Subject: Hand-worked gripper for recording demonstrations

Hello,

We are a robot-learning group. We need a gripper that an operator holds and powers with the right hand, so that we can record how people handle everyday objects. It has two fingers and an opposing thumb, and the operator's index finger, middle finger and thumb each work one of them. We will build about 40 a year for our own rigs, and we can calibrate and repair them ourselves.

It should pick a card off a table, close on a 10 mm rod and wrap a 90 mm cylinder. One finger must be able to hold a drill while the other works its switch. Operators pull with up to 100 N per finger. That should give at least 25 N at each fingertip. The operator's thumb should choose between pinching and wrapping, but should never have to hold back the grasp. We also lift a 25 lb (11.3 kg) sandbag.

We need the position of all three inputs, three camera views of the grasp, a record button and the pose of the whole tool. For the pose we use a tracking camera that we already own. It is a round-ended bar of 96 x 22 x 16 mm with two M3 holes 54 mm apart and a USB-C socket in its back. Our small cameras are 16 mm square. Everything runs from a computer's USB ports, at 5 V and 6 W at most.

Sessions are long, so please stay under 1.2 kg without the cable. The open tool must fit a case of 400 x 350 x 200 mm inside. Several people share each unit. Allow for fingertips 20 mm wide and thumbs 22 mm wide, and make whatever touches the palm and the back of the hand easy to change. Use is indoors and dry.

Cost matters moderately: this is a mid-priced laboratory tool. Processes and suppliers are up to you.

Regards

**Design reasoning**

**1. What the loads come to**

- Sandbag: 11.3 kg x 9.81 = 111 N on the finger pads. They lie about 180 mm ahead of the hand, so the hand's arch sees 111 x 0.18 = 20 N m.
- Trigger: 100 N on each finger.
- Pinch: I estimate 40 to 47 N at each fingertip before friction and springs, so up to 94 N on the thumb. At 100 mm from its pivot that is 9.4 N m.

**2. Fingers that wrap, worked by rigid links**

A one-piece finger pinches but cannot close round both a 10 mm rod and a 90 mm cylinder. Each finger therefore has a base, a tip that curls on two crossed links, and one input.

Tendons would be lighter, but they stretch. At rest, 100 N on the trigger puts about 270 N into the drive. A 1 mm steel rope 150 mm long gives 270 x 150 / (100,000 x 0.5) = 0.81 mm, which is 4 degrees at a joint of 11 mm radius. The recorded angle would be wrong by that much. The 57 mm push rod, with a waist of 5 x 3 mm, gives about 0.01 mm.

So each finger is a nine-bar linkage. A rocker turns the base link through a short link, and curls the tip through a back link. The rocker's pivot sits on a slide. When the base link meets an object, or its stop at 60 degrees, the slide yields up to 10.5 mm and the tip closes on.

**3. A slide that does not lock**

The slide's spring pushes with only 5 to 13 N (0.8 N/mm, compressed 6 to 16.5 mm). The rocker tips the slide with an estimated 6.6 N m. A plain shoe 29 mm long would then rub with about 2 x 0.2 x 6600 / 29 = 91 N, seven times what the spring pushes, and the tip would curl late. A size 9 miniature ball guide runs freely. Its rating is 7.3 N m, so the margin is only about a tenth, on an estimate. The moment must be worked out for the worst grasp before release; if it is higher, a longer block is needed.

**4. Triggers that follow the operator's finger**

A simple pivoted trigger swings in an arc away from the fingertip. Here a lever rides on a crank, and its short arm runs in a guide. The finger point then ends 72 mm from where it began, on a path that bows by about 13 mm, while the crank turns 64 degrees. The two levers leave 47 mm between them, enough for two troughs for fingers up to 22 mm wide. Each finger has its own trigger, so one can stay closed while the other moves.

**5. A thumb that holds itself**

With a plain linkage the operator would carry the pinch. The nails move 33 mm for about 29 mm at the trigger, so 94 N would need 94 x 33 / 29 = 107 N from the thumb. Instead a 13 mm crank and a 23.1 mm coupler lie in line at the pinch, and the crank stops 1.8 degrees past dead centre. In the wrapping position the thumb's lever rests on a fixed stop.

A spring returns the thumb to the pinch. Holding it open takes 14 N at the spring, about 7 N at the operator's thumb.

**6. Joints 5 and 8 mm across**

The small joints carry up to 900 N by estimate. On a 5 mm journal in a 3 mm eye that is 900 / (5 x 3) = 60 MPa, against the 80 MPa that glass-filled nylon bushes bear. Joints that also tilt get 8 mm journals. The fingertip joints see the sharpest edge load, so they run on steel journals in steel-backed PTFE bushes.

Links, plates and the thumb's hub are 7075-T6 aluminium, because most journals are milled in one piece with them.

**7. Metal carries the load, plastic covers it**

Two 4 mm finger plates stand 34 mm apart on a milled column and two hexagon posts. A trigger plate stands outside each. The printed arch over the hand is screwed to metal at four points, with its front and side screws 64 mm apart. At 20 N m each screw sees 20,000 / (2 x 64) = 156 N. A strut ties the grip to the frame. The palm wall is plastic, but the edges of the finger plates back it.

**8. Surfaces that grip**

The pads are 30 Shore A rubber with slanted ribs at 2.6 mm pitch, which bend and jam against the object. Stainless nails thin to a 0.25 mm lip that slips under a card.

**9. Sensing and leads**

- Magnetic encoders read both trigger cranks and the thumb's pivot.
- One camera sits between the fingers and one in an ear on each side. The ear lenses are 129 mm apart; the ears make the tool 162 mm wide, which leaves room in the case.
- The tracking camera stands in a clip on the arch, clear of the grasp.
- Two ready-made USB leads run in one 11 mm sleeve. A screwed bar squeezes each lead by 0.5 mm, so a tug does not reach the plugs. Internal leads go to a box on the arch.

**Making 40 a year**

- Links, plates, column and thumb hub: milled. Journals and seats keep to one or two directions where they can.
- Flat links, nails and the thumb's back: laser cut; the back is then bent. A trial must show that 7075-T6 takes its 15 mm radius uncracked.
- Posts, strut, magnet shafts and the saddle's post: turned.
- Shells, grip, arch, thumb body and brackets: printed in PA12 powder. Some twenty different shapes at this volume would not repay injection tools.
- Pad backings: printed in resin. Pads: rubber from small closed moulds, bonded on.
- Bought: ball guides, bushes, cameras, concentrator board, rod ends, magnets, screws and leads.

**Putting it together**

1. Press in the bushes. Build each finger from its base link outward.
2. Screw a ball guide and sprung slider to each finger plate, then add the finger and its trigger.
3. Join the lower side, column, nose, posts and thumb hub, and close with the upper side. Hook on the return springs.
4. Add the thumb, its encoder, crank and coupler, then the strut and grip.
5. Fit the saddle trigger and rod. Set the rod's length and lock its nuts.
6. Add covers, arch, boards, box and tracking camera. Clamp the leads and stick on the cushions.
7. Zero the encoders and calibrate the cameras.

For service, the cushions peel off and the heel under the grip comes away with two screws. Linkage screws are set with thread locker.

**Check against the brief**

- 25 N at the fingertip for 100 N: 40 to 47 N estimated before friction and springs; to be tested.
- 100 N on each trigger: to be tested; the nylon bushes are worked at 65 MPa at most, of 80.
- Card: to be tested. 10 mm rod: met, as the curled tip comes within 3.5 mm of the palm pad.
- 90 mm cylinder: it enters, with about 160 mm between open nails; the hold is to be tested.
- One finger holding a drill while the other works its switch: they move separately; hold and reach are to be tested.
- Thumb free of the grasp: met in its two end positions by toggle and stop, apart from the return spring.
- 11.3 kg: to be tested.
- Mass under 1.2 kg: my budget was 900 g and the pieces add up to about 1 kg. Over budget, inside the limit; to be weighed.
- Case: met, about 335 x 295 x 162 mm in 400 x 350 x 200 mm.
- Supply: met. 2.5 + 1 + 3 x 0.3 + 0.5 = 4.9 W, of 6 W.
- Input positions, record button and tracking camera: met by three encoders, one button and a clip for 96 x 22 x 16 mm with screws 54 mm apart.
- Three views: cameras fitted; whether the fingers leave the grasp in sight is to be tested.
- Finger and thumb widths (20 and 22 mm): met, troughs for 22 mm fingers and a 25 mm saddle.
- Shared use: met for palm and back of the hand, where cushions and heel change; the reach to the triggers does not, and stays open until we have your operators' hand sizes.
- Cost: not costed; open until parts are quoted for 40 a year.

Trade-offs, the second still open:

- The two passive slides have no sensor, so only the cameras see how far a tip has curled.
- The printed arch gives: a 20 N sideways tug on the cable may turn the tracking camera by about 0.6 degrees. Please tell us what pose error you allow; if it is less, the arch must be stiffened.
- The linkages are open, which suits a dry laboratory only.

design.py (build123d, millimetres) builds the pieces and their assembly, and ends with product, the parts list, where each made piece names the folder of its shop programs. Its other words: bodies: what moves as one, the first standing still; joins: how the copies of a body hold; joints: a tree, each at 0 in the pose drawn; stops: copies that meet at the end of a range; loops: pins that close a linkage; springs: their two ends; cables: drawn only; order: each copy with the way it comes from, and how far; show: about six seconds of the product at work; stands: false if it is held, hung or bolted down; mounted: what a wall, door or bench holds; carries: the load of its use; yearly: how many are made in a year; spec: the ratings, loads, sizes and flows of such a product; tools: tool points with their payload. Part 1 of 4:

FILE: design.py
"""Handheld capture gripper, right hand: two nine-bar fingers and a two-pronged thumb, each worked by a trigger.

x runs along the open fingers toward the wrist, y from pad to back, z across the fingers.
Links and shells are laid out from the finger base joint on the middle plane; repeated pieces about their own centre.
"""

import math
from bisect import bisect
from functools import cache
from itertools import accumulate

from build123d import *


def polar(r, angle):
    return Vector(r * math.cos(math.radians(angle)), r * math.sin(math.radians(angle)))


def heading(v):
    return math.degrees(math.atan2(v.Y, v.X))


def upright(at, angle):
    """A plane through at whose x lies at angle and whose z is the product's."""
    return Plane(at, x_dir=polar(1, angle), z_dir=(0, 0, 1))


def facing(at, angle):
    """A plane through at that looks along angle, with its y up."""
    return Plane(at, x_dir=polar(1, angle + 90), z_dir=polar(1, angle))


MID = 81  # middle plane above the lower ear's tip
FINGER_Z = 30  # each finger's centre from the middle plane
HANDS = {"Index": 1, "Middle": -1}

# Pivots: milled journals in flanged polymer bushes, whose flanges fill the gaps between the links
# At 100 N on a trigger the small ones carry up to 900 N, and the main ones 1400 N or 7 N m of tilt: 65 MPa at most, of the 80 MPa that they bear.
JOURNAL, MAIN_JOURNAL, LINK_T, MAIN_W, HUB_W, ROCKER_W, LONG_W = 5, 8, 3, 5, 7.5, 11, 5.5
SEAT_D, MAIN_SEAT, BUSH_PRESS = 6, 9, 0.04  # H7
FLANGE_D = {JOURNAL: 10, MAIN_JOURNAL: 13}
RUN, END_PLAY, HEAD_PLAY = 0.03, 0.05, 0.1  # a journal's clearance, and an eye's to its flange's seat and to its screw's head
GAP = 0.5  # between links
EYE_R, MAIN_R, HUB_R, END_R = 5, 6.5, 5.6, 3.5  # a link's end round a bush and round a main bush, a hub, and a link's end round a journal
# The fingertip straddles two steel journals, in steel-backed PTFE bushes (ISO 3547): 55 MPa at their edges in a pinch and 175 MPa in the tightest wrap, of the 250 MPa that they bear
TIP_SEAT, TIP_W, TIP_COLLAR, TIP_BORE = 7, 5, 8, 3.1
INNER_JOGGLE, OUTER_JOGGLE = (11, 17), (11.5, 18)  # the diameters between which a crossed link steps inward
LEAD = 0.3  # lead-in of bores, journals and threads
PRINT_PLAY, GLUE_GAP = 0.3, 0.15
M2, M25, M3, M4 = 2, 2.5, 3, 4
PITCH = {2: 0.4, 2.5: 0.45, 3: 0.5, 4: 0.7}
RETAINER = {JOURNAL: M3, MAIN_JOURNAL: M4}
CLEAR = {2: 2.4, 2.2: 2.6, 2.5: 2.9, 2.9: 3.4, 3: 3.4, 4: 4.5}
SOCKET_SINK = 2.24  # of its thread: the head of an ISO 10642 screw
PILOT = {2: 1.6, 2.2: 1.7, 2.5: 2, 2.9: 2.3}

# Finger linkage, open
J1, J2, J3, J4, J5 = Vector(-74, 0), Vector(-69, 11.5), Vector(-48, 7.5), Vector(-43, 0), Vector(-37.5, 15)
J6, J7, J8, J9, J10, J11 = Vector(0, 0), Vector(3, 11), Vector(22, 0), Vector(24, 11), Vector(28, 23.5), Vector(34, 14)
KNEE = Vector(10.5, 32)
CORE = (FINGER_Z - 3, FINGER_Z + 3)  # layer of D and G
INNER = (CORE[0] - GAP - LINK_T, CORE[0] - GAP)  # C, the eye of E and the trigger's lever
OUTER = (CORE[1] + GAP, CORE[1] + GAP + LINK_T)  # B and F
FINGER = (FINGER_Z - 10, FINGER_Z + 10)
HUB = (CORE[0] + GAP, CORE[0] + GAP + HUB_W)  # of D, over its bush's flange
ROCKER_HUB = (HUB[1] - ROCKER_W, HUB[1])
ROD_ROOT = CORE[1] - 1.7  # H hangs under this face of G and of the crank, level with the trigger's bushes
JOGGLE_Z = (FINGER[0] + TIP_W + GAP, FINGER[1] - TIP_W - GAP)  # the faces of C and B that carry the fingertip's journals
BASE_SWING, PEG_R, PEG_ARM, PEG_D = 60, 10, 110, 4.5  # a peg under D meets a lug on the plate
# A flat on C meets a lug under D with 640 N (58 MPa), so that the slide never bottoms
CURL_SWING, CURL_FACE, CURL_FLAT, CURL_HOLLOW = 88.5, -44.8, (-5.7, -1.7), 6  # the face's x, and the flat's ends in y, when curled
BACK_STEPS, BACK_FILLET = [(J10, 17, INNER[1], 1), (J5, 12.5, CORE[0], -1)], 3  # where E steps aside for G and C: radius, floor and side
BASE_PIN, TIP_PIN, PIN_D = Vector(-23, 6), Vector(-84, 4.8), 2
TIP_BACK = facing((-76, 11.5, FINGER_Z), 110)  # the fingertip's back, x toward the nail
NAIL_T, NAIL_L, NAIL_SCREW, NAIL_THREAD = 1.2, 37, 13, 8  # 40 N across its tip bends it with 210 MPa
NAIL_LUG, NAIL_LUG_W, NAIL_NOTCH = (1.6, 4.2, 5.9, 8.5), 6, 9.5  # a lug with sloping ends keys the nail's heel
NAIL_BEVEL, NAIL_LIP = 15, 0.25
RIB_PITCH, RIB_GAP, RIB_LEAN = 2.6, 1, 54  # no rib leans flatter, or it would not fill

# Passive slide: a size 9 miniature ball guide on the finger plate's inner face
# The rocker tips it with up to 6.6 N m, of the 7.3 N m that it is rated for. The finger is fully curled after 10.35 at most.
SLIDE_ANGLE, SLIDE_TRAVEL = -17, 10.5
RAIL, RAIL_PITCH = (40, 9, 6.5), 20  # length, width, height
BLOCK, BLOCK_LIFT, BLOCK_HOLES, BLOCK_THREAD = (28.9, 20, 10), 2, (10, 15), 3
SLIDER_ENDS, SLIDER_W, SLIDER_FOOT = (-5, 9.5), 10, 3.5
BLOCK_AT = Vector(BLOCK_HOLES[0] / 2, (SLIDER_W + BLOCK[1]) / 2)  # from joint 8, along and across the slide
RAIL_AT = BLOCK_AT + Vector(SLIDE_TRAVEL / 2, 0)
SPRING_BORE, SPRING_FLOOR = 6, -2
SLIDE_SPRING = dict(wire=0.6, outer=5.5, active_coils=13.5, free_length=28, fitted_length=SLIDER_ENDS[1] + SLIDE_TRAVEL - SPRING_FLOOR, ends="closed")

# Finger trigger, at rest
J13, TRIGGER_TURN, TRIGGER_SWING, CRANK_R = Vector(71, 53), 28, 64, 17
ROD_R, ROD_ARM, HORN_ARM = 19.5, -43.5, 161
J12 = J13 + polar(ROD_R, ROD_ARM)
J15 = J13 + polar(CRANK_R, 81 + TRIGGER_TURN)
J14 = J15 + polar(11.5, -10 + TRIGGER_TURN)
LEVER_ANGLE = 247.5 + TRIGGER_TURN
FINGER_POINT = J15 + polar(44.5, LEVER_ANGLE)
# The guide, the crank's two bushes and the push rod lie in one layer: 39 MPa at the edge of joint 15 and 53 MPa at joint 13, at most.
GUIDE_ANGLE, GUIDE_TRAVEL, GUIDE_PIN, GUIDE_PLAY = 18 + TRIGGER_TURN, 10, 6, 0.1
GUIDE_ENDS, GUIDE_SIDES, GUIDE_T = (-4, 12), (-4.5, 10), 5  # the block, from joint 14; it presses on the far side with up to 730 N (35 MPa at its pin)
GUIDE_RAILS = [(GUIDE_ENDS[0], 20, GUIDE_SIDES[1], GUIDE_SIDES[1] + 3.5), (6, 20, GUIDE_SIDES[0] - 2, GUIDE_SIDES[0])]
CRANK, HORN_Z, NIPPLE_D = (CORE[0], CORE[0] + HUB_W), (CORE[0] + 1.5, CORE[0] + 3.5), 6
LEVER_FOOT, CRADLE_SEAT = (19.2, 22.2), 14  # the lever's foot lies behind the cradle; its arm leaves 47 between the two sides
TROUGH_R, TROUGH_Z, CRADLE_GAP, LIP_R = 11, INNER[0] / 2, 3, 1.2  # for fingers up to 22 wide
CRADLE = upright(FINGER_POINT, LEVER_ANGLE)
CRADLE_SCREWS = [(-12.5, 4), (-3.5, 4)]
REST_D, CRANK_FLANK = 6, ROD_ARM + 90 - math.degrees(math.asin((MAIN_R - END_R) / ROD_R))
REST_STOP = J13 + polar(MAIN_R + REST_D / 2, CRANK_FLANK) + polar(12, CRANK_FLANK - 90)
HORN = J13 + polar(13, HORN_ARM)

# Frame
PLATE = (17, 21)
TRIGGER_PLATE, HOOD = (32.5, 36.5), (36, 39.5)  # the hood spans the crank
HUB_Z = PLATE[0] - 2  # the thumb's bushes begin here
POSTS, POST_FLATS, POST_ANGLES = [Vector(10.5, 2.5), Vector(10, 26)], 6, (142, 57)  # hexagons, which the nose keeps from turning
PILLARS, PILLAR_D, SPIGOT_D = [Vector(41.5, 35), Vector(37.5, 56.5)], 8, 6  # from each finger plate to its trigger plate
GRIP_SCREWS, INSERT = [Vector(95, 70), Vector(104, 73.5)], (4, 4)  # M3 inserts in the grip: diameter, length
LEAD_HOLE, PLATE_WINDOWS = (48.5, 49), [((82, 84), (84.5, 86.5)), ((79.5, 68), (83, 59.5))]  # lighten the trigger plates
WINDOW_W, FINGER_WINDOW = 9, (6, 13.5)
ARCH_SCREW, COVER_SCREWS = Vector(77, 96), [Vector(20, -9.1), Vector(36, 46.5)]
STRUT_FOOT, STRUT_Z, STRUT_FLATS, STRUT_L, STRUT_ANGLE, FOOT_W = Vector(75, -11), -2, 5, 41.5, 45, 8
FOOT_SPIGOT, FOOT_PEG, FOOT_PEG_D = Vector(59, -2.5), Vector(62, 6.5), 4.5  # they locate the two finger plates on the strut's foot
MAGNET, MAGNET_HEAD, AXLE_D, SHAFT_L, SHAFT_THREAD, COLLAR_D, COLLAR_L = (4, 2), (5.5, 3), 3, 10, 4, 5, 1.8
ENCODER, ENCODER_HOLES, ENCODER_RISE, ENCODER_T = (-13, 5, 19), [(0, -7), (0, 7)], 3.8, 1
ENCODER_ANGLE, THUMB_ENCODER_ANGLE, ENCODER_BOSS = 0, -100, 1.8
# The thumb encoder's lead is clipped to the lower plate's outer face, away from the fingers
LEAD_D, LEAD_CLIPS, CLIP_REACH, CLIP_T = 1.4, [upright((52, 10, 0), 15), upright((43.8, 25, 0), 185)], 4, 3  # x points to each clip's screw
# The return spring slants from the crank's horn through a slot in the finger plate to a groove in the back post
# It pulls with 15 to 28 N: 150 N mm on the crank at rest, against 70 of the finger's weight, and 1100 MPa in its hooks at most.
HORN_R, HORN_HOLE, GROOVE_D, GROOVE_W, GROOVE_Z, RETURN_WIRE = 2.5, 2, 3.6, 3, 8, 1
RETURN_ANGLE = heading(HORN - POSTS[1])
RETURN_ENDS = (HORN + Vector(0, 0, sum(HORN_Z) / 2), POSTS[1] - polar((GROOVE_D + RETURN_WIRE) / 2 + 0.1, RETURN_ANGLE) + Vector(0, 0, GROOVE_Z - 0.7))
RETURN_WAY = (RETURN_ENDS[1] - RETURN_ENDS[0]).normalized()
RETURN_SPRING = dict(wire=RETURN_WIRE, outer=7.5, active_coils=36.75, free_length=48.5, fitted_length=round((RETURN_ENDS[1] - RETURN_ENDS[0]).length, 2), ends="hooks")
# From the post: the slot's ends and width, and the bridge under it. The slot lies midway in the spring's swing.
RETURN_SLOT, SLOT_TURN, BRIDGE, BRIDGE_Z = (11, 50, 11.2), 1, (28, 36), (7, 11.7)

# Thumb, in the power position
THUMB_PIVOT, THUMB_PIN = Vector(50, -13), Vector(74, -12)
THUMB = Plane((70.5, -28.5, 0), x_dir=polar(1, 240), z_dir=polar(1, 150))  # x along the prongs, z toward the grasp
THUMB_SIDE = Plane(THUMB.origin, x_dir=THUMB.x_dir, z_dir=(0, 0, -1))  # its outline, y toward the grasp
BACK_T, BACK_KNEE, BACK_BEND, BACK_R, BACK_TIP, BACK_W = 3, 68, 19, 15, 26, 62
BACK_TAIL, TAIL_W = -9, 22  # the back's tail lengthens its seat on the core
PRONG_Z = 27.5
CORE_SCREWS, BODY_SCREWS = [(7.5, -7.5), (7.5, 0), (7.5, 7.5), (-4.5, -6), (-4.5, 6)], [(12, 25.5), (60, 25.5)]
THUMB_NAIL_T, THUMB_NAIL_L, THUMB_NAIL_SCREW, CORE_THREAD = 0.6, 27.5, 6.5, 6
SINK = {2: 4, 2.5: 5}  # heads of the sunk tapping screws
THUMB_CRANK, THUMB_CRANK_R, THUMB_ROD_R, THUMB_ROD_ARM, COUPLER_L = Vector(56, 12), 13, 14, 132, 23.1
THUMB_STOP_D, TOGGLE_D, TOGGLE_R, THUMB_LEVER_Z = 7, 5, 8.3, 7
THUMB_STOP = THUMB_PIVOT + polar(19, heading(THUMB_PIN - THUMB_PIVOT)) + polar(EYE_R + THUMB_STOP_D / 2, heading(THUMB_PIN - THUMB_PIVOT) + 90)


def crossing(a, ra, b, rb):
    """The point ra from a and rb from b, left of the line from a to b."""
    d = (b - a).length
    return a + polar(ra, heading(b - a) + math.degrees(math.acos((d * d + ra * ra - rb * rb) / (2 * d * ra))))


CRANK_PIN = crossing(THUMB_CRANK, THUMB_CRANK_R, THUMB_PIN, COUPLER_L)
PINCH_PIN = crossing(THUMB_CRANK, THUMB_CRANK_R + COUPLER_L, THUMB_PIVOT, (THUMB_PIN - THUMB_PIVOT).length)
TOGGLE = heading(PINCH_PIN - THUMB_CRANK) - 1.8  # the crank stops just past its dead centre
TOGGLE_STOP = THUMB_CRANK + polar(TOGGLE_R, TOGGLE - math.degrees(math.asin((END_R + TOGGLE_D / 2) / TOGGLE_R)))

# Thumb trigger and its rod
BALL_D, BALL_W, ROD_END_L, ROD_L, ROD_THREAD, NUT_H = 6.8, 7, 23, 46, 15, 2.4
BALL_ARM = (ROD_ROOT, 36)  # passes over the index finger's push rod
FRONT_BALL = THUMB_CRANK + polar(THUMB_ROD_R, THUMB_ROD_ARM) + Vector(0, 0, BALL_ARM[1] + GAP + BALL_W / 2)
REAR_BALL = Vector(115.5, 47, 51)
SADDLE = Plane((105, 26.5, 46), x_dir=(1, 0, 0), z_dir=(0, 0, 1)).rotated((52, 0, 0)).rotated((0, -12, 7))
SADDLE_AXIS = Plane((126, 64, 30), z_dir=(-0.16, 0.3, 0.94)).offset(3)  # canted
SADDLE_POST = (12, 6.5)  # its foot in the grip: diameter, depth
SADDLE_ARM = Plane(SADDLE_AXIS.origin, x_dir=SADDLE_AXIS.z_dir.cross(SADDLE_AXIS.z_dir.cross(REAR_BALL - SADDLE_AXIS.origin)), z_dir=SADDLE_AXIS.z_dir)
SADDLE_SPRING = dict(wire=0.7, outer=7.5, active_coils=16, free_length=50, fitted_length=20, ends="closed")  # 7 N at the pinch
SPRING_PIN_D, SADDLE_PIN = 5.4, 5  # its two guide pins meet in the power position and take the thumb's push off the saddle's bush
SPRING_SEAT = facing((97, 35.5, 31.2), 6)
DECK_Z, TERRACE_Z = TRIGGER_PLATE[0], 27
BUTTON_BOX = upright((102, 68, TRIGGER_PLATE[1]), 14)

# Front shell
WALL, SEAM_Z, PALM_WALL = 1.6, 36, 2
SHELL = upright((0, 0, 0), 20)
SHELL_ROWS = [(-11, -8, 9, -40, 40, 7), (2, -11.8, 15.5, -41.3, 41.3, 7), (15, -19, 26, -43, 43, 7), (30, -29, 35.5, -45, 45, 7),
              (50, -47, 44.5, -47.5, 47.5, 7), (70, -59, 53.5, -48, 48, 7), (90, -65, 62, -47, 47, 7), (106, -66, 68, -45, 45, 7)]
PALM = Plane((4, -9.6, 0), x_dir=polar(1, -9), z_dir=(0, 0, 1))  # the palm pad's seat, along x
PALM_L, PALM_W = 33, 74
# A rail of each finger plate closes the slide's window and backs the palm's wall, at its bar and at its rear edge
PALM_BAR, PALM_BAR_PLAY, PALM_SEAT, PALM_SEAT_R = (5, 4.4), 0.15, (28, PALM_L + 1.5), 5  # the bar's diameter at the plates and beside the rockers; the rear seat's ends
EAR = Plane((3.5, 17.5, 64.5), x_dir=(0, 0, 1), z_dir=polar(1, 239))  # through the lens: x up, z toward the grasp
EAR_ROWS = [(-27, -2, 28, -31, 9, 3), (-21, -5, 25, -30, 4, 3), (-13, -12, 21.5, -28, 0.8, 3.5), (-3, -16.5, 19.5, -25.5, 0, 4),
            (16.5, -17.5, 16.5, -21, 0, 4)]
EAR_SPLIT, EAR_CAP_FOOT, EAR_BLEND = -7.5, -13, 5
NOSE_SEAT, NOSE_SCREWS, NOSE_SCREW_SEAT = facing(POSTS[0], POST_ANGLES[0] + 90), [(0, -4.5), (0, 4.5)], 12.5
NOSE_CAMERA = facing((-12, 20, 0), 240)
NOSE_ROWS = [(0, -12.5, 12.5, -14, 14, 5), (12, -15, 12.5, -15.5, 15.5, 5), (28, -17, 5, -15.5, 15.5, 4), (46, -19, -8, -15.5, 15.5, 4)]
NOSE_SPLIT, NOSE_CAP_FOOT = 7.5, -9.5
NOSE_WING = (50.7, 52.3, 18.5, 23.5)  # along the arm and toward the back: it ends each finger's slot, in front of the arch's lug
NOSE_LIP = 0.8  # of the shell behind that wing, which leaves the finger plates room to pass
CAMERA_W, CAMERA_DEPTH, LENS_D, CAMERA_HOLES = 16, 7, 8.5, [(-5.8, -5.8), (5.8, 5.8), (-5.8, 5.8), (5.8, -5.8)]
EAR_DISH = (14, 0.7)  # round the lens: diameter, depth
EAR_SLOT, NOSE_SLOT = (-14, -11, -13, 3.5), (35.5, 37.5, -8.5, 8.5)  # in the caps' backs; the cameras' leads run inside and leave them open
EAR_SCREWS, NOSE_CAP_SCREWS = CAMERA_HOLES[:2], CAMERA_HOLES[::2]

# Arch, back box and wrist
ARM = upright((0, 0, 0), 45)  # x along the arm, y toward the back of the hand
BOX = facing(ARM.from_local_coords((94, 30, 0)), 135)  # on the arch, x toward the fingers
BOX_L, BOX_W, BOX_H, BOX_EAR = 80, 56, 25, 4
BOX_SCREWS = [(x, y) for x in (-35, 35) for y in (-24, 24)]
# The box's two front screws hold the arch on a lug of each finger plate, 64 from its side screws: 160 N on each at 20 N m
ARCH_PAD, ARCH_LUG, ARCH_KEY, ARCH_THREAD = 5, (8, 11, 28), 2, 8  # the lug's width, depth and top; the ribs that locate the arch on it
BADGE, BADGE_AT, BADGE_T = (31, 29), 9, 1.5
BADGE_BOSS = 7  # under the box's top, as deep as the badge's screws
BADGE_HOLES = [(x, y) for x in (-11.5, 11.5) for y in (-10.5, 10.5)]
BADGE_SCREWS = [(BADGE_AT + x, y) for x, y in BADGE_HOLES]
BOARD, BOARD_AT, BOARD_T, BOARD_RISE = (44, 40), -5, 1.6, 3
BOARD_HOLES = [(x, y) for x in (-18, 18) for y in (-16, 16)]
SOCKETS = {"Index": 10.5, "Button": 3.5, "Thumb": -3.5, "Middle": -10.5}  # JST SH, along the interface board's front edge
JUMPER_Y = -6  # its USB socket, at the rear edge
LAMPS, LIGHT_PIPE, LAMP_Z = (3, -3), (2.5, 7.5), BOARD_RISE + BOARD_T + 0.6  # along its upper edge
USB_Y, USB_HOOD = -10, (4, 14)  # the box's socket, and the hood over it: length, width
STACK = 6  # between the two boards
WRIST = facing(ARM.from_local_coords((172, -24, 0)), -59)  # the arch's inner face, x toward the wrist
LID, LID_T = (54, 98.9, -29, 3), 2
LID_SCREWS = [(91, -24), (91, -1)]
TETHER_D, TETHER_Z, TETHER_DEPTH, TETHER_SQUEEZE, SLEEVE_END = 11, -11, 7.5, 0.8, 85
# Under the lid a bar clamps each USB lead in a groove of its own
USB_LEADS, CLAMP, CLAMP_T, CLAMP_SQUEEZE = [(TETHER_Z + 2.4, 4), (TETHER_Z - 2.4, 3.5)], (75.5, 82, TETHER_Z - 11, TETHER_Z + 11), 3.3, 0.5
CLAMP_SCREWS = [(sum(CLAMP[:2]) / 2, TETHER_Z + y) for y in (-7.5, 7.5)]
TRACKER = facing((150.5, 171.5, -11), 145)  # the tracking camera's face
TRACKER_L, TRACKER_W, TRACKER_T, TRACKER_BASE, CLIP_WALL = 96, 22, 16, 78, 3
CLIP_SCREWS = [(0, -7.5), (0, 1.5)]
FOAM_T, PALM_FOAM_T = 10, 8
TRACKER_SCREWS, TRACKER_THREAD, TRACKER_SOCKET = [(0, -27), (0, 27)], 4, (0, -39)  # M3 and USB-C in the camera's back
PALM_PLATE = facing((150, 50, 0), -90)  # its face toward the hand; x toward the wrist
HEEL = facing((120, 44, 0), -90)
HEEL_SCREWS = [(3, -50), (24, -58)]
LINER_SCREWS, LINER_SEAT, PALM_SCREW, PALM_SCREW_SEAT, PALM_SLOT = [(-6, 19.5), (13.5, 14.5)], -1, (13.5, -42), 7.5, [(22, -29.5), (30, -31)]


# Lofted bodies


def section(x, y0, y1, z0, z1, n, mid, slope, side):
    """The outline across X at x: y0 to y1 wide at height mid, z0 to z1 high. n: 2 an ellipse, 3 full, 6 nearly square; (above, below) if they differ. Both halves lean in from mid by slope, the draft."""
    y, half, edges = (y0 + y1) / 2, (y1 - y0) / 2, []
    for high, power in zip((z1 - mid, z0 - mid), n if isinstance(n, tuple) else (n, n)):
        if abs(high) < 1e-6:
            edges.append(Edge.make_line((x, y1, mid), (x, y0, mid)))
            continue
        lean = min(slope * abs(high), 0.6 * half)
        turns = [k * math.pi / 400 for k in range(401)]
        rise = [abs(math.sin(t)) ** (2 / power) if 0 < k < 400 else 0 for k, t in enumerate(turns)]
        fine = [Vector(x, y + (half - lean * r) * math.copysign(abs(math.cos(t)) ** (2 / power), math.cos(t)), mid + high * r) for t, r in zip(turns, rise)]
        run = [0, *accumulate((b - a).length for a, b in zip(fine, fine[1:]))]
        spots = [(bisect(run, s := run[-1] * k / 12) - 1, s) for k in range(1, 12)]
        points = [fine[0], *(fine[i] + (fine[i + 1] - fine[i]) * ((s - run[i]) / (run[i + 1] - run[i])) for i, s in spots), fine[-1]]
        ways = [Vector(0, -lean, way * high).normalized() * (run[-1] / 12) for way in (1, -1)]
        edges.append(Edge.make_spline(points, ways, parameters=list(range(13)), scale=False))
    return Wire([edges[side < 0], Edge.make_line((x, y0, mid), (x, y1, mid))] if side else edges)


def rounded(s, depth, how):
    """Rows that close the end s over depth: a "dome", a barrel about "y" or "z" (which narrows at its tip, for draft), or "flat" with an edge of that radius."""
    x, y0, y1, z0, z1, n, mid = s
    y, out = (y0 + y1) / 2, []
    for f in (0.12, 0.2, 0.3, 0.4, 0.5, 0.6, 0.7, 0.8, 0.87, 0.93, 0.97, 0.99, 1):
        fy, fz = {"dome": (f, f), "y": (1, f), "z": (f, 1 - (1 - f) ** 4 * 1.3), "flat": (1, 1)}[how]
        edge = abs(depth) * (1 - f) * (how == "flat")
        out.append((x + depth * (1 - math.sqrt(1 - f * f)), y + (y0 - y) * fy + edge, y + (y1 - y) * fy - edge, mid + (z0 - mid) * fz + edge, mid + (z1 - mid) * fz - edge, n, mid))
    return out


def eased(flat, steps, count):
    """Rows of numbers at even steps, on curves that pass through the given ones and never overshoot them: a loft through uneven sections bulges."""
    rates = [[(v - u) / h for u, v in zip(a, b)] for a, b, h in zip(flat, flat[1:], steps)]
    slopes = [rates[0], *([2 * p * q / (p + q) if p * q > 0 else 0 for p, q in zip(a, b)] for a, b in zip(rates, rates[1:])), rates[-1]]
    for i in range(count):
        s, k = i * sum(steps) / (count - 1), 0
        while k < len(steps) - 1 and s > steps[k]:
            s, k = s - steps[k], k + 1
        t, h = s / steps[k], steps[k]
        yield [(1 + 2 * t) * (1 - t) ** 2 * a + t * (1 - t) ** 2 * h * p + t * t * (3 - 2 * t) * b + t * t * (t - 1) * h * q for a, b, p, q in zip(flat[k], flat[k + 1], slopes[k], slopes[k + 1])]


def even(rows):
    flat = [(*r[:5], *(r[5] if isinstance(r[5], tuple) else (r[5], r[5])), r[6]) for r in rows]
    steps = [math.hypot(b[0] - a[0], max(abs(v - u) for u, v in zip(a[1:5], b[1:5]))) for a, b in zip(flat, flat[1:])]
    return [(*r[:5], (r[5], r[6]), r[7]) for r in eased(flat, steps, min(max(round(sum(steps) / 15), 20), 40))]


def laid(rows, wall, start, end, past):
    rows = [(*r[:5], r[5] if len(r) > 5 else 2.5, r[6] if len(r) > 6 else (r[3] + r[4]) / 2) for r in rows]
    if wall:
        slope = lambda k, i: (rows[min(k + 1, len(rows) - 1)][i] - rows[max(k - 1, 0)][i]) / (rows[min(k + 1, len(rows) - 1)][0] - rows[max(k - 1, 0)][0])
        rows = [(r[0], *(r[i] + wall * math.hypot(1, slope(k, i)) * (1 if i % 2 else -1) for i in range(1, 5)), *r[5:]) for k, r in enumerate(rows)]
    for way, how in ((1, start), (-1, end)):
        first, rest = (rows[0], rows[1:]) if way > 0 else (rows[-1], rows[-2::-1])
        first = (first[0] + way * (wall if how else -past * bool(wall)), *first[1:])
        rows = ((rounded(first, way * max(how[0] - wall, 1), how[1]) if how else [first]) + rest)[::way]
    return even(rows)


def body(rows, wall=0.0, start=None, end=None, side=0, past=1.0, draft=1.5, at=Plane.XY):
    """A smooth solid along X through rows (x, y0, y1, z0, z1, n, mid); n and mid may be left off; mid = z0 (a flat bottom) is for solid bodies with square or dome ends only.
    start, end: (depth, "dome", "y", "z" or "flat") closes that end inside the first or last x, round or with an edge radius, and the next row lies further in than depth; None cuts it square and leaves it open.
    With wall: the room inside, which runs past an open end. side: 1 or -1 gives only what lies above or below mid; a room then reaches 1 past it, so that a half shell is the one less the other. at: where X, Y and Z lie."""
    rows = [(*r[:6], r[6] - side * bool(wall)) for r in laid(rows, wall, start, end, past)]
    near = [(rows[max(k - 1, 0)], rows[min(k + 1, len(rows) - 1)]) for k in range(len(rows))]
    steep = [min(math.hypot(1, max(abs(b[1] - a[1]), abs(b[2] - a[2])) / (b[0] - a[0])), 4) for a, b in near]
    return Solid.make_loft([at * section(*r, math.tan(math.radians(draft)) * s, side) for r, s in zip(rows, steep)])


# Sketches and features


def disc(at, d):
    return Face(Wire.make_circle(d / 2, Plane(Vector(at))))


def belt(*nodes):
    """The outline that runs anticlockwise round circles (centre, radius); a negative radius is a hollow."""
    nodes = [(Vector(c), r) for c, r in nodes]
    runs = []
    for (a, ra), (b, rb) in zip(nodes, nodes[1:] + nodes[:1]):
        angle = heading(b - a) - math.degrees(math.asin((rb - ra) / (b - a).length))
        runs.append((a + polar(ra, angle - 90), b + polar(rb, angle - 90), angle))
    edges = []
    for (start, end, angle), following in zip(runs, runs[1:] + runs[:1]):
        edges.append(Edge.make_line(start, end))
        if (following[0] - end).length > 1e-6:
            edges.append(Edge.make_tangent_arc(end, polar(1, angle), following[0]))
    return Face(Wire(edges))


def polygon(*corners):
    """An outline through corners (x, y), or (x, y, radius) where they are rounded."""
    points, nodes = [Vector(c[0], c[1]) for c in corners], []
    if sum(a.cross(b).Z for a, b in zip(points, points[1:] + points[:1])) < 0:
        return polygon(*corners[::-1])
    for k, corner in enumerate(corners):
        before, after = (points[k - 1] - points[k]).normalized(), (points[(k + 1) % len(points)] - points[k]).normalized()
        r = corner[2] if len(corner) > 2 else 0
        centre = points[k] + (before + after).normalized() * r / math.sin(math.acos(before.dot(after)) / 2) if r else points[k]
        nodes.append((centre, math.copysign(r, after.cross(before).Z)))
    return belt(*nodes)


def oblong(x0, x1, y0, y1, r=0):
    return polygon((x0, y0, r), (x1, y0, r), (x1, y1, r), (x0, y1, r))


def bar(a, b, width):
    return belt((a, width / 2), (b, width / 2))


def hexagon(flats):
    return polygon(*[tuple(polar(flats / math.sqrt(3), 60 * k))[:2] for k in range(6)])


def curved(*runs):
    """An outline of runs of points, each a spline, joined by straight lines."""
    runs, edges = [[Vector(p) for p in run] for run in runs], []
    for run, following in zip(runs, runs[1:] + runs[:1]):
        if len(run) > 1:
            edges.append(Edge.make_spline(run) if len(run) > 2 else Edge.make_line(*run))
        edges.append(Edge.make_line(run[-1], following[0]))
    return Face(Wire(edges))


def boss(outline, z0, z1, on=Plane.XY, mode=Mode.ADD):
    extrude(on.offset(z0) * outline, amount=z1 - z0, dir=on.z_dir, mode=mode)


def cut(outline, z0, z1, on=Plane.XY):
    boss(outline, z0, z1, on, Mode.SUBTRACT)


def keep(outline, z0, z1, on=Plane.XY):
    boss(outline, z0, z1, on, Mode.INTERSECT)


def holes(places, d, z0, z1, on=Plane.XY):
    add([on * Solid.make_cylinder(d / 2, abs(z1 - z0), Plane(Vector(p) + Vector(0, 0, min(z0, z1)))) for p in places], mode=Mode.SUBTRACT)


def pillars(places, d, z0, z1, on=Plane.XY):
    add([on * Solid.make_cylinder(d / 2, abs(z1 - z0), Plane(Vector(p) + Vector(0, 0, min(z0, z1)))) for p in places])


def sinks(places, d, z, way, on=Plane.XY, to=0.0):
    """90 degree countersinks, d across at the face z, that run along way to the diameter to."""
    add([on * Solid.make_cone(d / 2, to / 2, (d - to) / 2, Plane(Vector(p) + Vector(0, 0, z), z_dir=(0, 0, way))) for p in places], mode=Mode.SUBTRACT)


def socket_sinks(places, size, face, back, on=Plane.XY):
    """Holes for countersunk socket screws, from the face to the back."""
    holes(places, CLEAR[size], face, back, on)
    sinks(places, SOCKET_SINK * size, face, math.copysign(1, back - face), on, CLEAR[size])


def seats(places, z0, z1, d=SEAT_D):
    """Reamed seats for bushes and spigots, with a lead-in at z1."""
    holes(places, d, z0, z1)
    sinks(places, d + 2 * LEAD, z1, math.copysign(1, z0 - z1), to=d)


def spigots(places, d, root, tip):
    """Round pins for holes of diameter d, with a lead-in at their tips."""
    r, way = (d - RUN) / 2, math.copysign(1, tip - root)
    pillars(places, 2 * r, root, tip - way * LEAD)
    add([Solid.make_cone(r, r - LEAD, LEAD, Plane(Vector(p) + Vector(0, 0, tip - way * LEAD), z_dir=(0, 0, way))) for p in places])


def journal_length(width):
    return GAP + width + HEAD_PLAY


def journals(places, face, way, back=None, d=JOURNAL, width=LINK_T):
    """Journals on the face for eyes of that width, tapped as far as back for a retaining screw."""
    tip = face + way * journal_length(width)
    spigots(places, d, face, tip)
    if back is not None:
        holes(places, RETAINER[d], back, tip)


def ribs(surface, start, count, angle, depth):
    """The slanted gaps between a pad's ribs, from start along the curve of its surface."""
    line, gaps = Edge.make_spline([Vector(p) for p in surface]), []
    for k in range(count):
        along = (start + k * RIB_PITCH) / line.length
        at, way = line.position_at(along), max(angle(k) if callable(angle) else angle, heading(line.tangent_at(along)) + RIB_LEAN)
        gaps.append(bar(at - polar(2, way), at + polar(depth(k) if callable(depth) else depth, way), RIB_GAP))
    return gaps


def turned(*profile):
    """The section (radius, z) of a piece that is revolved about z."""
    return Plane.XZ * polygon(*profile)


def other_hand(piece):
    with BuildPart() as part:
        add(piece)
        mirror(about=Plane.XY, mode=Mode.REPLACE)
    return part.part


# Fingers. The index finger lies at +z; the middle finger is its mirror image.

TIP_ROOT, TONGUE_W, TONGUE_END, HOLLOW_R = -80, 8, (-94, 2.6), 3.2  # the tongue lies inside the pad's backing


def tip_point(along, out):
    at = TIP_BACK.from_local_coords((along, 0, out))
    return Vector(at.X, at.Y)


@cache
def make_index_tip_link():
    """Link A: a tongue for the pad, an inner eye at joint 1 and an outer eye at joint 2."""
    inner = belt((TONGUE_END, 1), ((-82.1, 1.6 - HOLLOW_R), -HOLLOW_R), (J1, EYE_R), ((-71.5, 8.1), -HOLLOW_R), (tip_point(0, -1), 1), (tip_point(19, -1), 1))
    outer = belt((TONGUE_END, 1), ((-80.5, 2.6), 1), (J1 + Vector(0.5, 0.7), -EYE_R), (J2, EYE_R), (tip_point(0.5, HOLLOW_R), -HOLLOW_R), (tip_point(19, -1), 1))
    lug = [(0.5, -0.5, 0), (0.5, 0, 0), *zip(NAIL_LUG, (0, NAIL_T, NAIL_T, 0), (HOLLOW_R, 0, 0, HOLLOW_R)), (NAIL_NOTCH, 0, 0), (NAIL_NOTCH, -0.5, 0)]
    with BuildPart() as part:
        boss(inner & outer, *FINGER)
        boss(inner, FINGER[0], FINGER[0] + TIP_W)
        boss(outer, FINGER[1] - TIP_W, FINGER[1])
        cut(oblong(-100, TIP_ROOT, -5, 15), FINGER[0], FINGER_Z - TONGUE_W / 2)
        cut(oblong(-100, TIP_ROOT, -5, 15), FINGER_Z + TONGUE_W / 2, FINGER[1])
        boss(polygon(*[(*tuple(tip_point(along, out))[:2], r) for along, out, r in lug]), FINGER_Z - NAIL_LUG_W / 2, FINGER_Z + NAIL_LUG_W / 2)
        seats([J1], FINGER[0] + TIP_W, FINGER[0], TIP_SEAT)
        seats([J2], FINGER[1] - TIP_W, FINGER[1], TIP_SEAT)
        holes([TIP_PIN], PIN_D, *FINGER)
        holes([(NAIL_SCREW, 0)], M2, -NAIL_THREAD, 0, TIP_BACK)
    return part.part


def joggle(outline, at, sizes, near, face, far):
    """Steps a crossed link's end inward, under the fingertip's eye, and taps it for the journal's screw."""
    boss(outline & disc(at, sizes[1]), *sorted((FINGER_Z, near)))
    holes([at], sizes[0], face, far)
    holes([at], M3, FINGER_Z, face)


@cache
def make_index_outer_link():
    """Link B, arched to clear the base pad."""
    outline = belt((J2, END_R), ((-59, -1), -7.5), (J4, EYE_R), ((-57, 3), 9.5))
    with BuildPart() as part:
        boss(outline, *OUTER)
        joggle(outline, J2, OUTER_JOGGLE, OUTER[0], JOGGLE_Z[1], OUTER[1])
        seats([J4], *OUTER[::-1])
    return part.part


@cache
def make_index_inner_link():
    """Link C, whose horn takes the back link."""
    flat = [((Vector(CURL_FACE + CURL_HOLLOW, y) - J3).rotate(Axis.Z, -CURL_SWING) + J3, -CURL_HOLLOW) for y in CURL_FLAT]
    outline = belt((J1, END_R), *flat, (J3, MAIN_R), (J5, EYE_R), ((-51, 26), -11), ((-58.5, 0.5), 11.5))
    with BuildPart() as part:
        boss(outline, *INNER)
        joggle(outline, J1, INNER_JOGGLE, INNER[1], JOGGLE_Z[0], INNER[0])
        seats([J3], *INNER, MAIN_SEAT)
        seats([J5], *INNER)
    return part.part


def make_tip_journal():
    """Clamped on a crossed link by its screw; its collar is the fingertip's thrust face."""
    r, bore, top = (JOURNAL - RUN) / 2, TIP_BORE / 2, journal_length(TIP_W)
    with BuildPart() as part:
        revolve(turned((bore, 0), (TIP_COLLAR / 2, 0), (TIP_COLLAR / 2, GAP - END_PLAY), (r, GAP - END_PLAY), (r, top - LEAD), (r - LEAD, top), (bore, top)), Axis.Z)
    return part.part


BASE_BAR, BASE_NOSE = (2, 10), [(Vector(-48, -2), 3), (Vector(-44, -1.3), 4.2)]  # the nose backs the pad's crest
BACK_POCKET = (Vector(-29, 19.8), Vector(2, 37))
BASE_SLOTS = [(-35, -28), (-18, -14)]  # lighten the base link between the backing's cheeks
CAP_RECESS = (6.2, 1.4)  # in the back link's outer face, for the screw that closes its journal's thread


@cache
def make_index_base_link():
    """Link D, with a goose neck that clears the nose."""
    low, high = BASE_BAR
    outline = belt((J6, MAIN_R), (polar(10.7, 33), -4), (J7, END_R), ((-10, high + 8), -8), ((-40, high + 6), -6), (J3, EYE_R), *BASE_NOSE, ((-35, low - 4), -4), ((-11, low - 4), -4))
    with BuildPart() as part:
        boss(outline, *CORE)
        pillars([J6], 2 * HUB_R, CORE[1], HUB[1])
        holes([J6], FLANGE_D[MAIN_JOURNAL] + 1, CORE[0], HUB[0])
        seats([J6], *HUB[::-1], MAIN_SEAT)
        journals([J3], CORE[0], -1, CORE[1], MAIN_JOURNAL)
        journals([J4], CORE[1], 1, FINGER_Z - 0.5)
        journals([J7], CORE[1], 1, CORE[0])
        pillars([polar(PEG_R, PEG_ARM)], PEG_D, INNER[0], CORE[0])
        boss(outline & polygon((CURL_FACE, -10), (-36, -10), (-36, -0.3), (CURL_FACE, -0.3, 1.4)), INNER[0], CORE[0])
        holes([BASE_PIN], PIN_D, *CORE)
        for start, end in BASE_SLOTS:
            cut(bar((start, BASE_PIN.Y), (end, BASE_PIN.Y), 3.2), *CORE)
    return part.part


def back_link_outline(side):
    """Of its bar, on the outer side, or of the wider web on its inner side."""
    return belt((J5, 4), (KNEE + Vector(0, -1), -6) if side > 0 else (KNEE + Vector(0, -13.5), -12), (J10, EYE_R), (KNEE + Vector(1, 0), 12.5))


@cache
def make_index_back_link():
    """Link E: a deep bar with a knee, whose wide rear leg passes under the rocker; 800 N bend the knee with 220 MPa."""
    with BuildPart() as part:
        boss(back_link_outline(1), INNER[1], OUTER[1])
        boss(back_link_outline(-1), *INNER)
        for at, radius, floor, side in BACK_STEPS:
            revolve(Pos(at.X, at.Y, floor) * turned((0, 0), (radius, 0, BACK_FILLET), (radius, side * 12), (0, side * 12)), Axis(at, (0, 0, 1)), mode=Mode.SUBTRACT)
        cut(bar(*BACK_POCKET, 5), CORE[0] + 1.2, OUTER[1])
        cut(bar(BACK_POCKET[0] + (BACK_POCKET[1] - BACK_POCKET[0]) / 5, BACK_POCKET[1], 5), INNER[0] + 1.5, OUTER[1])
        journals([J5], CORE[0], -1, OUTER[1])
        holes([J5], CAP_RECESS[0], OUTER[1] - CAP_RECESS[1], OUTER[1])
        seats([J10], *INNER)
    return part.part


def plain_link(length, *waist):
    """A flat link that goes on either way up; waist: the hollows in its lower edge, if only that is hollowed."""
    ends = [(0, 0), (length, 0)]
    low, high = ([((x, side * 6.5), -4) for x in (7.5, length - 7.5)[::-side]] for side in (-1, 1))
    with BuildPart() as part:
        boss(belt((ends[0], EYE_R), *(waist or low), (ends[1], EYE_R), *([] if waist else high)), 0, LINK_T)
        seats(ends, 0, LINK_T)
        sinks(ends, SEAT_D + 2 * LEAD, 0, 1, to=SEAT_D)
    return part.part


def make_short_link():
    """Link F, hollowed to pass the base link's hub."""
    return plain_link((J9 - J7).length, ((9.5, -6.3), -HUB_R - 0.4))


def make_push_rod():
    """Link H."""
    return plain_link((J12 - J11).length)


@cache
def make_index_rocker():
    """Link G, hollowed to pass the base joint; a rib from its hub backs the ear for the push rod."""
    with BuildPart() as part:
        boss(belt((J8, 6.2), (J11, END_R), (J10, END_R), ((17.5, 22.5), -6.9)), *CORE)
        boss(belt((J8, HUB_R), (J11, 3), (J9, -EYE_R - 0.55)), CORE[1], HUB[1])
        pillars([J8], 2 * HUB_R, ROCKER_HUB[0], CORE[0])
        cut(bar(J11, J11 + polar(10, -35), 2 * HUB_R), CORE[0], ROD_ROOT)
        seats([J8], *ROCKER_HUB[::-1], MAIN_SEAT)
        journals([J9], CORE[1], 1, CORE[0])
        journals([J10], CORE[0], -1, CORE[1])
        journals([J11], ROD_ROOT, -1, HUB[1])
    return part.part


SLIDE = upright(J8, SLIDE_ANGLE)
BLOCK_Z = PLATE[0] - BLOCK[2]  # the ball guide's mounting face
SLIDE_SPRING_SEAT = facing(SLIDE.from_local_coords((SPRING_FLOOR, 0, sum(PLATE) / 2)), SLIDE_ANGLE)
BLOCK_CORNERS = [Vector(x * BLOCK_HOLES[0] / 2, y * BLOCK_HOLES[1] / 2) for x in (-1, 1) for y in (-1, 1)]
RAIL_HOLES = [Vector(x * RAIL_PITCH / 2, 0) for x in (-1, 1)]
BLOCK_SCREWS, RAIL_SCREWS = ([SLIDE.from_local_coords(at + p) for p in places] for at, places in ((BLOCK_AT, BLOCK_CORNERS), (RAIL_AT, RAIL_HOLES)))


@cache
def make_index_slider():
    """Its foot is screwed to the ball guide's block, whose side locates it; its post holds the spring and rises through the plate to the rocker."""
    (front, rear), half, foot = SLIDER_ENDS, SLIDER_W / 2, BLOCK_Z - SLIDER_FOOT
    reach, side = BLOCK_HOLES[0] + 4, BLOCK_AT.Y + BLOCK_HOLES[1] / 2 + 4
    with BuildPart() as part:
        boss(polygon((front, -half, 1.6), (rear, -half, 1.6), (rear, 0, 6), (reach, half, 4), (reach, side, 4), (front, side, 4)), foot, BLOCK_Z, SLIDE)
        boss(oblong(front, rear, -half, half, 1.6), BLOCK_Z, ROCKER_HUB[0] - GAP, SLIDE)
        journals([J8], ROCKER_HUB[0] - GAP, 1, CORE[0] + 1, MAIN_JOURNAL, ROCKER_W)
        socket_sinks(BLOCK_SCREWS, M3, foot, BLOCK_Z)
        holes([BLOCK_AT], 8, foot, BLOCK_Z, SLIDE)
        holes([(0, 0)], SPRING_BORE, 0, rear - SPRING_FLOOR, SLIDE_SPRING_SEAT)
    return part.part


BASE_SEAM = [(-58.5, 4.5), (-55.5, -0.4), (-51, -3.6), (-46.5, -4.1), (-39, -2.4), (-30, -0.7), (-21.5, -0.9), (-12.8, -1.8)]
BASE_FACE = [(-62, 0), (-58.5, -5), (-53, -10.3), (-47.5, -12.4), (-40, -10.2), (-31, -8), (-21.5, -8.4), (-13.5, -9.8)]
LINK_ROOM = [(-66, 16), (-66, -16), (-41, -16), (-38.5, -6.8, 3), (-36.5, 2), (-36.5, 7), (-28, 14)]  # for the crossed links as they fold
FINGER_W = FINGER[1] - FINGER[0]
CHEEK_HOLE, CHEEK_HOLE_D = (-37, 9.5), 1.6  # only in the cheek that faces the other finger
# The crossed links fold into two slits. A keel of the backing runs inside the crest, under both lobes and the strip between them
SLIT, HEAD_ROOM, KEEL_W = (2.9, 6.85), 7.8, 18
KEEL = [(-55.5, 4), (-55.5, 0), (-48.5, -8.7, 6), (-32, -4, 3), (-30.5, 4)]
STRIP_FRONT, STRIP_R = -53.5, (J1 - J3).length - INNER_JOGGLE[1] / 2 - 0.35  # the strip lies back between the lobes, where the inner link's end passes over it


def link_slits():
    for side in (1, -1):
        cut(polygon(*LINK_ROOM), *sorted(side * z for z in SLIT))
    cut(oblong(-66, STRIP_FRONT, -16, 16) + (polygon(*LINK_ROOM) - disc(J3, 2 * STRIP_R)), -SLIT[0], SLIT[0])

@cache
def make_index_base_backing():
    """A channel that straddles the base link; at the front its cheeks pass the crossed links, and a tongue lies on the link's nose."""
    half, low, link = FINGER_W / 2, BASE_BAR[0], (CORE[1] - CORE[0] + PRINT_PLAY) / 2
    with BuildPart() as part:
        boss(curved(BASE_SEAM, [(-12.8, 8.4), (-24.5, 10.4), (-38, 12.2), (-48, 12.4), (-54.5, 10), (-58.3, 5.3)]), -half, half)
        boss(polygon(*KEEL), -KEEL_W / 2, KEEL_W / 2)
        cut(belt(((-56, 15), 0), ((-56, -1), 0), ((-52.2, -2), -1), *BASE_NOSE, ((-35, low - 4), -4), ((-10, low), 0), ((-10, 15), 0)), -link, link)
        link_slits()
        cut(bar(J4, J4 + Vector(0, 15), 8.8), 0, HEAD_ROOM)
        cut(bar(J3, J3 + Vector(0, 15), 11.8) + bar(J5, J3 + Vector(-8, 8), 8.8), -HEAD_ROOM - 0.2, 0)
        holes([BASE_PIN], PIN_D + PRINT_PLAY, -half, half)
        holes([CHEEK_HOLE], CHEEK_HOLE_D, -half, -SLIT[1])
    return part.part


def cushion(seam, face, width, edge):
    """A pad between its seam and its face, whose face falls back by edge toward both sides."""
    levels = [(-width / 2, edge), (-width / 2 + edge, 0), (width / 2 - edge, 0), (width / 2, edge)]
    fall = lambda by: [Vector(p) + (Vector(s) - Vector(p)).normalized() * by for p, s in zip(face, seam)]
    return [Pos(0, 0, z) * curved(seam, fall(by)[::-1]) for z, by in levels]


@cache
def make_base_pad():
    with BuildPart() as part:
        loft(cushion(BASE_SEAM, BASE_FACE, FINGER_W, 1.3), ruled=True)
        for gap in ribs(BASE_FACE, 7.5, 17, lambda k: 36 + 6 * k if k < 6 else 52, lambda k: 2.7 if 5 < k < 11 else 3.4):
            cut(gap, -FINGER_W, FINGER_W)
        cut(polygon(*KEEL), -KEEL_W / 2, KEEL_W / 2)
        link_slits()
    return part.part


TIP_SEAM = [(-101.5, 1), (-99, -0.8), (-96, -1.6), (-87, -1), (-80, 0.5), (-75, 2.6), (-70.5, 5.2)]
TIP_FACE = [(-108.5, -2.2), (-104.5, -5.8), (-99, -7.6), (-88.5, -7.4), (-80, -4.6), (-74.5, -1.2), (-69.7, 2.5)]
TIP_FACET = [(-109.5, -1.6), (-100.5, -7.8), (-110, -10)]  # the flat that pinches, ahead of the ribs
TIP_PLAN = [(-110, -4.5), (-100, -7.5, 20), (-85, -10, 30), (-60, -10), (-60, 10), (-85, 10, 30), (-100, 7.5, 20), (-110, 4.5)]


def tip_taper():
    keep(polygon(*TIP_PLAN), -20, 20, Plane.XZ)


@cache
def make_tip_backing():
    with BuildPart() as part:
        boss(curved(TIP_SEAM, [(-70.5, 14), (-101.5, 14)]), -10, 10)
        cut(oblong(-20, 40, -50, 0), 0, 15, TIP_BACK)
        cut(oblong(TIP_ROOT - 0.2, -60, -5, 20), -12, 12)
        cut(oblong(-95.3, -70, 1.6, 20), -TONGUE_W / 2 - 0.15, TONGUE_W / 2 + 0.15)
        tip_taper()
        holes([TIP_PIN], PIN_D + PRINT_PLAY, -10, 10)
    return part.part


@cache
def make_index_tip_pad():
    with BuildPart() as part:
        loft(cushion(TIP_SEAM, TIP_FACE, FINGER_W, 1.3), ruled=True)
        boss(polygon((-101.5, 0), (-101.5, 2.2), (-108.3, -0.3), (-108.3, -2.3)), -FINGER_W / 2, FINGER_W / 2)
        for gap in ribs(TIP_FACE, 12.5, 10, 55, lambda k: 3.6 if k < 9 else 1.6):
            cut(gap, -12, 12)
        cut(polygon(*TIP_FACET), -12, 12)
        cut(oblong(TIP_ROOT + 0.3, -60, -15, 10), -12, GAP)
        cut(oblong(TIP_ROOT - 0.2, -73.8, 1.3, 10), -12, 12)
        tip_taper()
    return part.part


def nail_bevel(length, thickness):
    """Thins a nail's end to a lip that slips under a card."""
    top = thickness + 0.5
    cut(polygon((length, NAIL_LIP), (length, top), (length - (top - NAIL_LIP) / math.tan(math.radians(NAIL_BEVEL)), top)), -10, 10, Plane.XZ)


def make_finger_nail():
    half = NAIL_LUG_W / 2 + 0.1
    with BuildPart() as part:
        boss(polygon((4, -9.5, 1), (12, -9.5, 20), (NAIL_L, -4, 3), (NAIL_L, 4, 3), (12, 9.5, 20), (4, 9.5, 1)), 0, NAIL_T)
        cut(oblong(0, NAIL_NOTCH, -half, half, 0.5), 0, NAIL_T)
        holes([(NAIL_SCREW, 0)], CLEAR[M2], 0, NAIL_T)
        nail_bevel(NAIL_L, NAIL_T)
    return part.part


# Finger triggers


CUP = (HOOD[0] - GAP - HUB_W, HOOD[0] - GAP)
CUP_FLOOR = CUP[0] - 0.2
NIPPLE_Z = CUP_FLOOR - SHAFT_THREAD
PULLED_PIN, PULLED_ROD = (J13 + (at - J13).rotate(Axis.Z, -TRIGGER_SWING) for at in (J15, J12))


@cache
def make_index_crank():
    """Crank J: a cup on the trigger plate's journal, with arms to the push rod and the lever and a horn for the return spring."""
    with BuildPart() as part:
        boss(belt((J13, MAIN_R), (J12, END_R)), ROD_ROOT, CUP[1])
        boss(bar(J13, J15, 2 * MAIN_R), *CRANK)
        pillars([J13], NIPPLE_D, NIPPLE_Z, CRANK[0])
        boss(belt((J13, MAIN_R), (J15, MAIN_R), (upright(J13, heading(J15 - J13)).from_local_coords((14.2, MAIN_R + HOLLOW_R)), -HOLLOW_R), (HORN, HORN_R)), *HORN_Z)
        journals([J12], ROD_ROOT, -1, CUP[1])
        seats([J15], *CRANK[::-1], MAIN_SEAT)
        seats([J13], CUP_FLOOR, CUP[1], MAIN_SEAT)
        holes([J13], M25, NIPPLE_Z, CUP_FLOOR)
        holes([HORN], HORN_HOLE, *HORN_Z)
    return part.part


def cradle_point(x, y):
    return CRADLE.from_local_coords((x, y))


def lever_arm():
    """Bowed round the crank's nipple."""
    return belt((J15, 5.5), (J13, -NIPPLE_D / 2 - 0.7), (cradle_point(*CRADLE_SCREWS[0]), END_R), (cradle_point(-29, 7), 9.5), (J14, 4.5))


def pulled():
    """What takes the lever from rest to the end of its stroke."""
    pin, guide = PULLED_PIN, polar(1, GUIDE_ANGLE)
    along = (pin - J14).dot(guide)
    block = J14 + guide * (along + math.sqrt((J14 - J15).length ** 2 - (pin - J14).length ** 2 + along ** 2))
    return upright(pin, heading(block - pin)).location * upright(J15, heading(J14 - J15)).location.inverse()


@cache
def make_index_lever():
    """Lever K: its head has journals for the crank and the guide block; its arm passes beside the finger, and its foot carries the cradle."""
    screws = [cradle_point(*p) for p in CRADLE_SCREWS]
    with BuildPart() as part:
        boss(lever_arm(), *INNER)
        pillars(screws[:1], 2 * END_R, LEVER_FOOT[1], INNER[0])
        boss(bar(*screws, 2 * END_R), *LEVER_FOOT)
        journals([J15], INNER[1], 1, CRANK[0], MAIN_JOURNAL, HUB_W)
        pillars([J14], GUIDE_PIN + 2, INNER[1], CRANK[0])
        spigots([J14], GUIDE_PIN, CRANK[0], CRANK[0] + GUIDE_T)
        holes(screws[:1], M25, LEVER_FOOT[0], INNER[1])
        holes(screws[1:], M25, *LEVER_FOOT)
    return part.part


def make_guide_block():
    """Rides on the lever's pin between the trigger plate's hard-anodised rails; its front is hollowed to pass the crank's eye."""
    (front, rear), (near, far) = GUIDE_ENDS, GUIDE_SIDES
    r = -near - GUIDE_PLAY
    with BuildPart() as part:
        boss(belt(((0, 0), r), ((rear - 1, 1 - r), 1), ((rear - 1, far - 1), 1), ((front + 0.5, far - 0.5), 0.5), ((-9.6, 5.8), -6.4)), 0, GUIDE_T)
        seats([(0, 0)], 0, GUIDE_T, GUIDE_PIN)
        sinks([(0, 0)], GUIDE_PIN + 2 * LEAD, 0, 1, to=GUIDE_PIN)
    return part.part


@cache
def make_index_cradle():
    """A shallow trough with round lips for the operator's fingertip."""
    across = Plane(CRADLE.origin, x_dir=CRADLE.y_dir, z_dir=CRADLE.x_dir)
    low, high = CRADLE_GAP / 2, LEVER_FOOT[0]
    lip = lambda z: ((math.sqrt((TROUGH_R + LIP_R + 0.1) ** 2 - (z - TROUGH_Z) ** 2) - TROUGH_R, z), LIP_R)
    with BuildPart() as part:
        boss(belt(lip(low + LIP_R), ((0.5, low + 2), 2), ((4.5, CRADLE_SEAT - 2), -2), ((6.5, CRADLE_SEAT + 1), 1), ((7.5, high), 0),
                  lip(high - LIP_R), ((-TROUGH_R, TROUGH_Z), -TROUGH_R)), -16, 2, across)
        holes(CRADLE_SCREWS, CLEAR[M25], CRADLE_SEAT, high, CRADLE)
        holes(CRADLE_SCREWS, 5.2, 0, CRADLE_SEAT, CRADLE)
    return part.part


# Frame


def encoder_plane(at, z, angle, hand):
    return Plane(at + Vector(0, 0, hand * z), x_dir=polar(1, angle), z_dir=(0, 0, hand))


def encoder_holes(at, angle):
    return [upright(at, angle).from_local_coords(p) for p in ENCODER_HOLES]


GUIDE = upright(J14, GUIDE_ANGLE)
RETURN = upright(POSTS[1], RETURN_ANGLE + SLOT_TURN)
LUG_SEAT = BOX.offset(-ARCH_PAD)
ARCH_SEAT = upright(LUG_SEAT.from_local_coords((BOX_SCREWS[2][0], 0)), heading(ARM.x_dir))  # the middle of a lug's face, y outward


POST_R, LUG_R, LUG_L = 5, 3, 9
LUG = polar(LUG_L, PEG_ARM + BASE_SWING + 90 - math.degrees(math.acos((POST_R + PEG_D / 2) / PEG_R) + math.asin((POST_R - LUG_R) / LUG_L)))


def finger_plate(*rear):
    """What both finger plates share: the base joint's journal and stop, the slide, the return spring's slot, the thumb's bush, the pillars and the arch's lug.
    Their lower edge backs the palm, and their rear edge is hollowed for the operator's fingertip."""
    top, (near, far, width), (lug_w, lug_depth, lug_top) = TRIGGER_PLATE[1] - 0.1, RETURN_SLOT, ARCH_LUG
    node = lambda x, y, r: (ARCH_SEAT.from_local_coords((x, y)), r)
    lug = [(PILLARS[1], 4.3), node(lug_w / 2 + 4.1, -3, -4.1), node(lug_w / 2 - 1, -1, 1), node(1 - lug_w / 2, -1, 1)]
    palm = [(COVER_SCREWS[0] - SLIDE.y_dir * (PALM_SEAT_R - PALM_BAR[0] / 2 - PALM_BAR_PLAY), -PALM_SEAT_R),
            *((PALM.from_local_coords((x, PALM_WALL + PRINT_PLAY + r)), r) for x, r in zip(PALM_SEAT, (PALM_SEAT_R, -PALM_SEAT_R)))]
    boss(belt((LUG, LUG_R), *palm, (THUMB_PIVOT, 6.5), *rear, (FOOT_PEG, 4.5), (THUMB_CRANK, 4.5), ((57, 28), -10.5), ((41.5, 39), 5),
              *lug, node(-lug_w / 2 - 4.1, -5, -4.1), ((19, 42), 2), (POSTS[1], 4.5)), *PLATE)
    boss(oblong(*BRIDGE, -width / 2 - 5, width / 2 + 5, 2), BRIDGE_Z[0], PLATE[0], RETURN)
    cut(bar((near + width / 2, 0), (far, 0), width), BRIDGE_Z[1], PLATE[1], RETURN)
    boss(belt(*lug, node(3 - lug_w / 2, 3 - lug_depth, 3)), PLATE[1], lug_top)
    holes(BOX_SCREWS[3:], M3, -ARCH_THREAD, 0, LUG_SEAT)
    boss(belt((J6, POST_R), (LUG, LUG_R)), PLATE[0], CORE[0] - GAP)
    pillars([J6], 2 * POST_R - 0.4, CORE[0] - GAP, CORE[0])
    journals([J6], CORE[0], 1, CORE[0] + 1, MAIN_JOURNAL, HUB_W)
    pillars([THUMB_PIVOT], 11, HUB_Z, PLATE[0])
    seats([THUMB_PIVOT], PLATE[1], HUB_Z)
    cut(oblong(SLIDER_ENDS[0], SLIDER_ENDS[1] + SLIDE_TRAVEL, -SLIDER_W / 2 - GAP, SLIDER_W / 2 + GAP, 1.5), *PLATE, SLIDE)
    socket_sinks(RAIL_SCREWS, M4, *PLATE[::-1])
    pillars(PILLARS, PILLAR_D, PLATE[1], TRIGGER_PLATE[0])
    spigots(PILLARS, SPIGOT_D, TRIGGER_PLATE[0], top)
    holes(PILLARS, M4, top - 7, top)
    seats([FOOT_SPIGOT], *PLATE[::-1], SPIGOT_D)
    seats([FOOT_PEG], *PLATE[::-1], FOOT_PEG_D)
    holes(POSTS, CLEAR[M3], *PLATE)
    holes([FINGER_WINDOW], WINDOW_W, *PLATE)


@cache
def make_index_plate():
    """The upper finger plate, which also carries the thumb's crank and both its stops."""
    with BuildPart() as part:
        finger_plate((THUMB_STOP, 4.5))
        boss(belt((THUMB_CRANK, 4), (TOGGLE_STOP, TOGGLE_D / 2)), PLATE[1], CORE[0] - GAP)
        pillars([TOGGLE_STOP], TOGGLE_D, CORE[0] - GAP, BALL_ARM[0] - GAP)
        journals([THUMB_CRANK], CORE[0] - GAP, 1, CORE[0] - 1, JOURNAL, CORE[1] - CORE[0])
        pillars([THUMB_STOP], THUMB_STOP_D, THUMB_LEVER_Z + 4, PLATE[0])
    return part.part


@cache
def make_middle_plate():
    """The lower finger plate, which also carries the thumb's encoder and the clips of its lead."""
    encoder = encoder_holes(THUMB_PIVOT, THUMB_ENCODER_ANGLE)
    with BuildPart() as part:
        finger_plate((encoder[1], 3), (FOOT_SPIGOT, 6))
        pillars(encoder, 4.6, PLATE[1], PLATE[1] + ENCODER_BOSS)
        holes(encoder, M2, PLATE[0], PLATE[1] + ENCODER_BOSS)
        holes([clip.from_local_coords((CLIP_REACH, 0)) for clip in LEAD_CLIPS], M2, *PLATE)
        mirror(about=Plane.XY, mode=Mode.REPLACE)
    return part.part
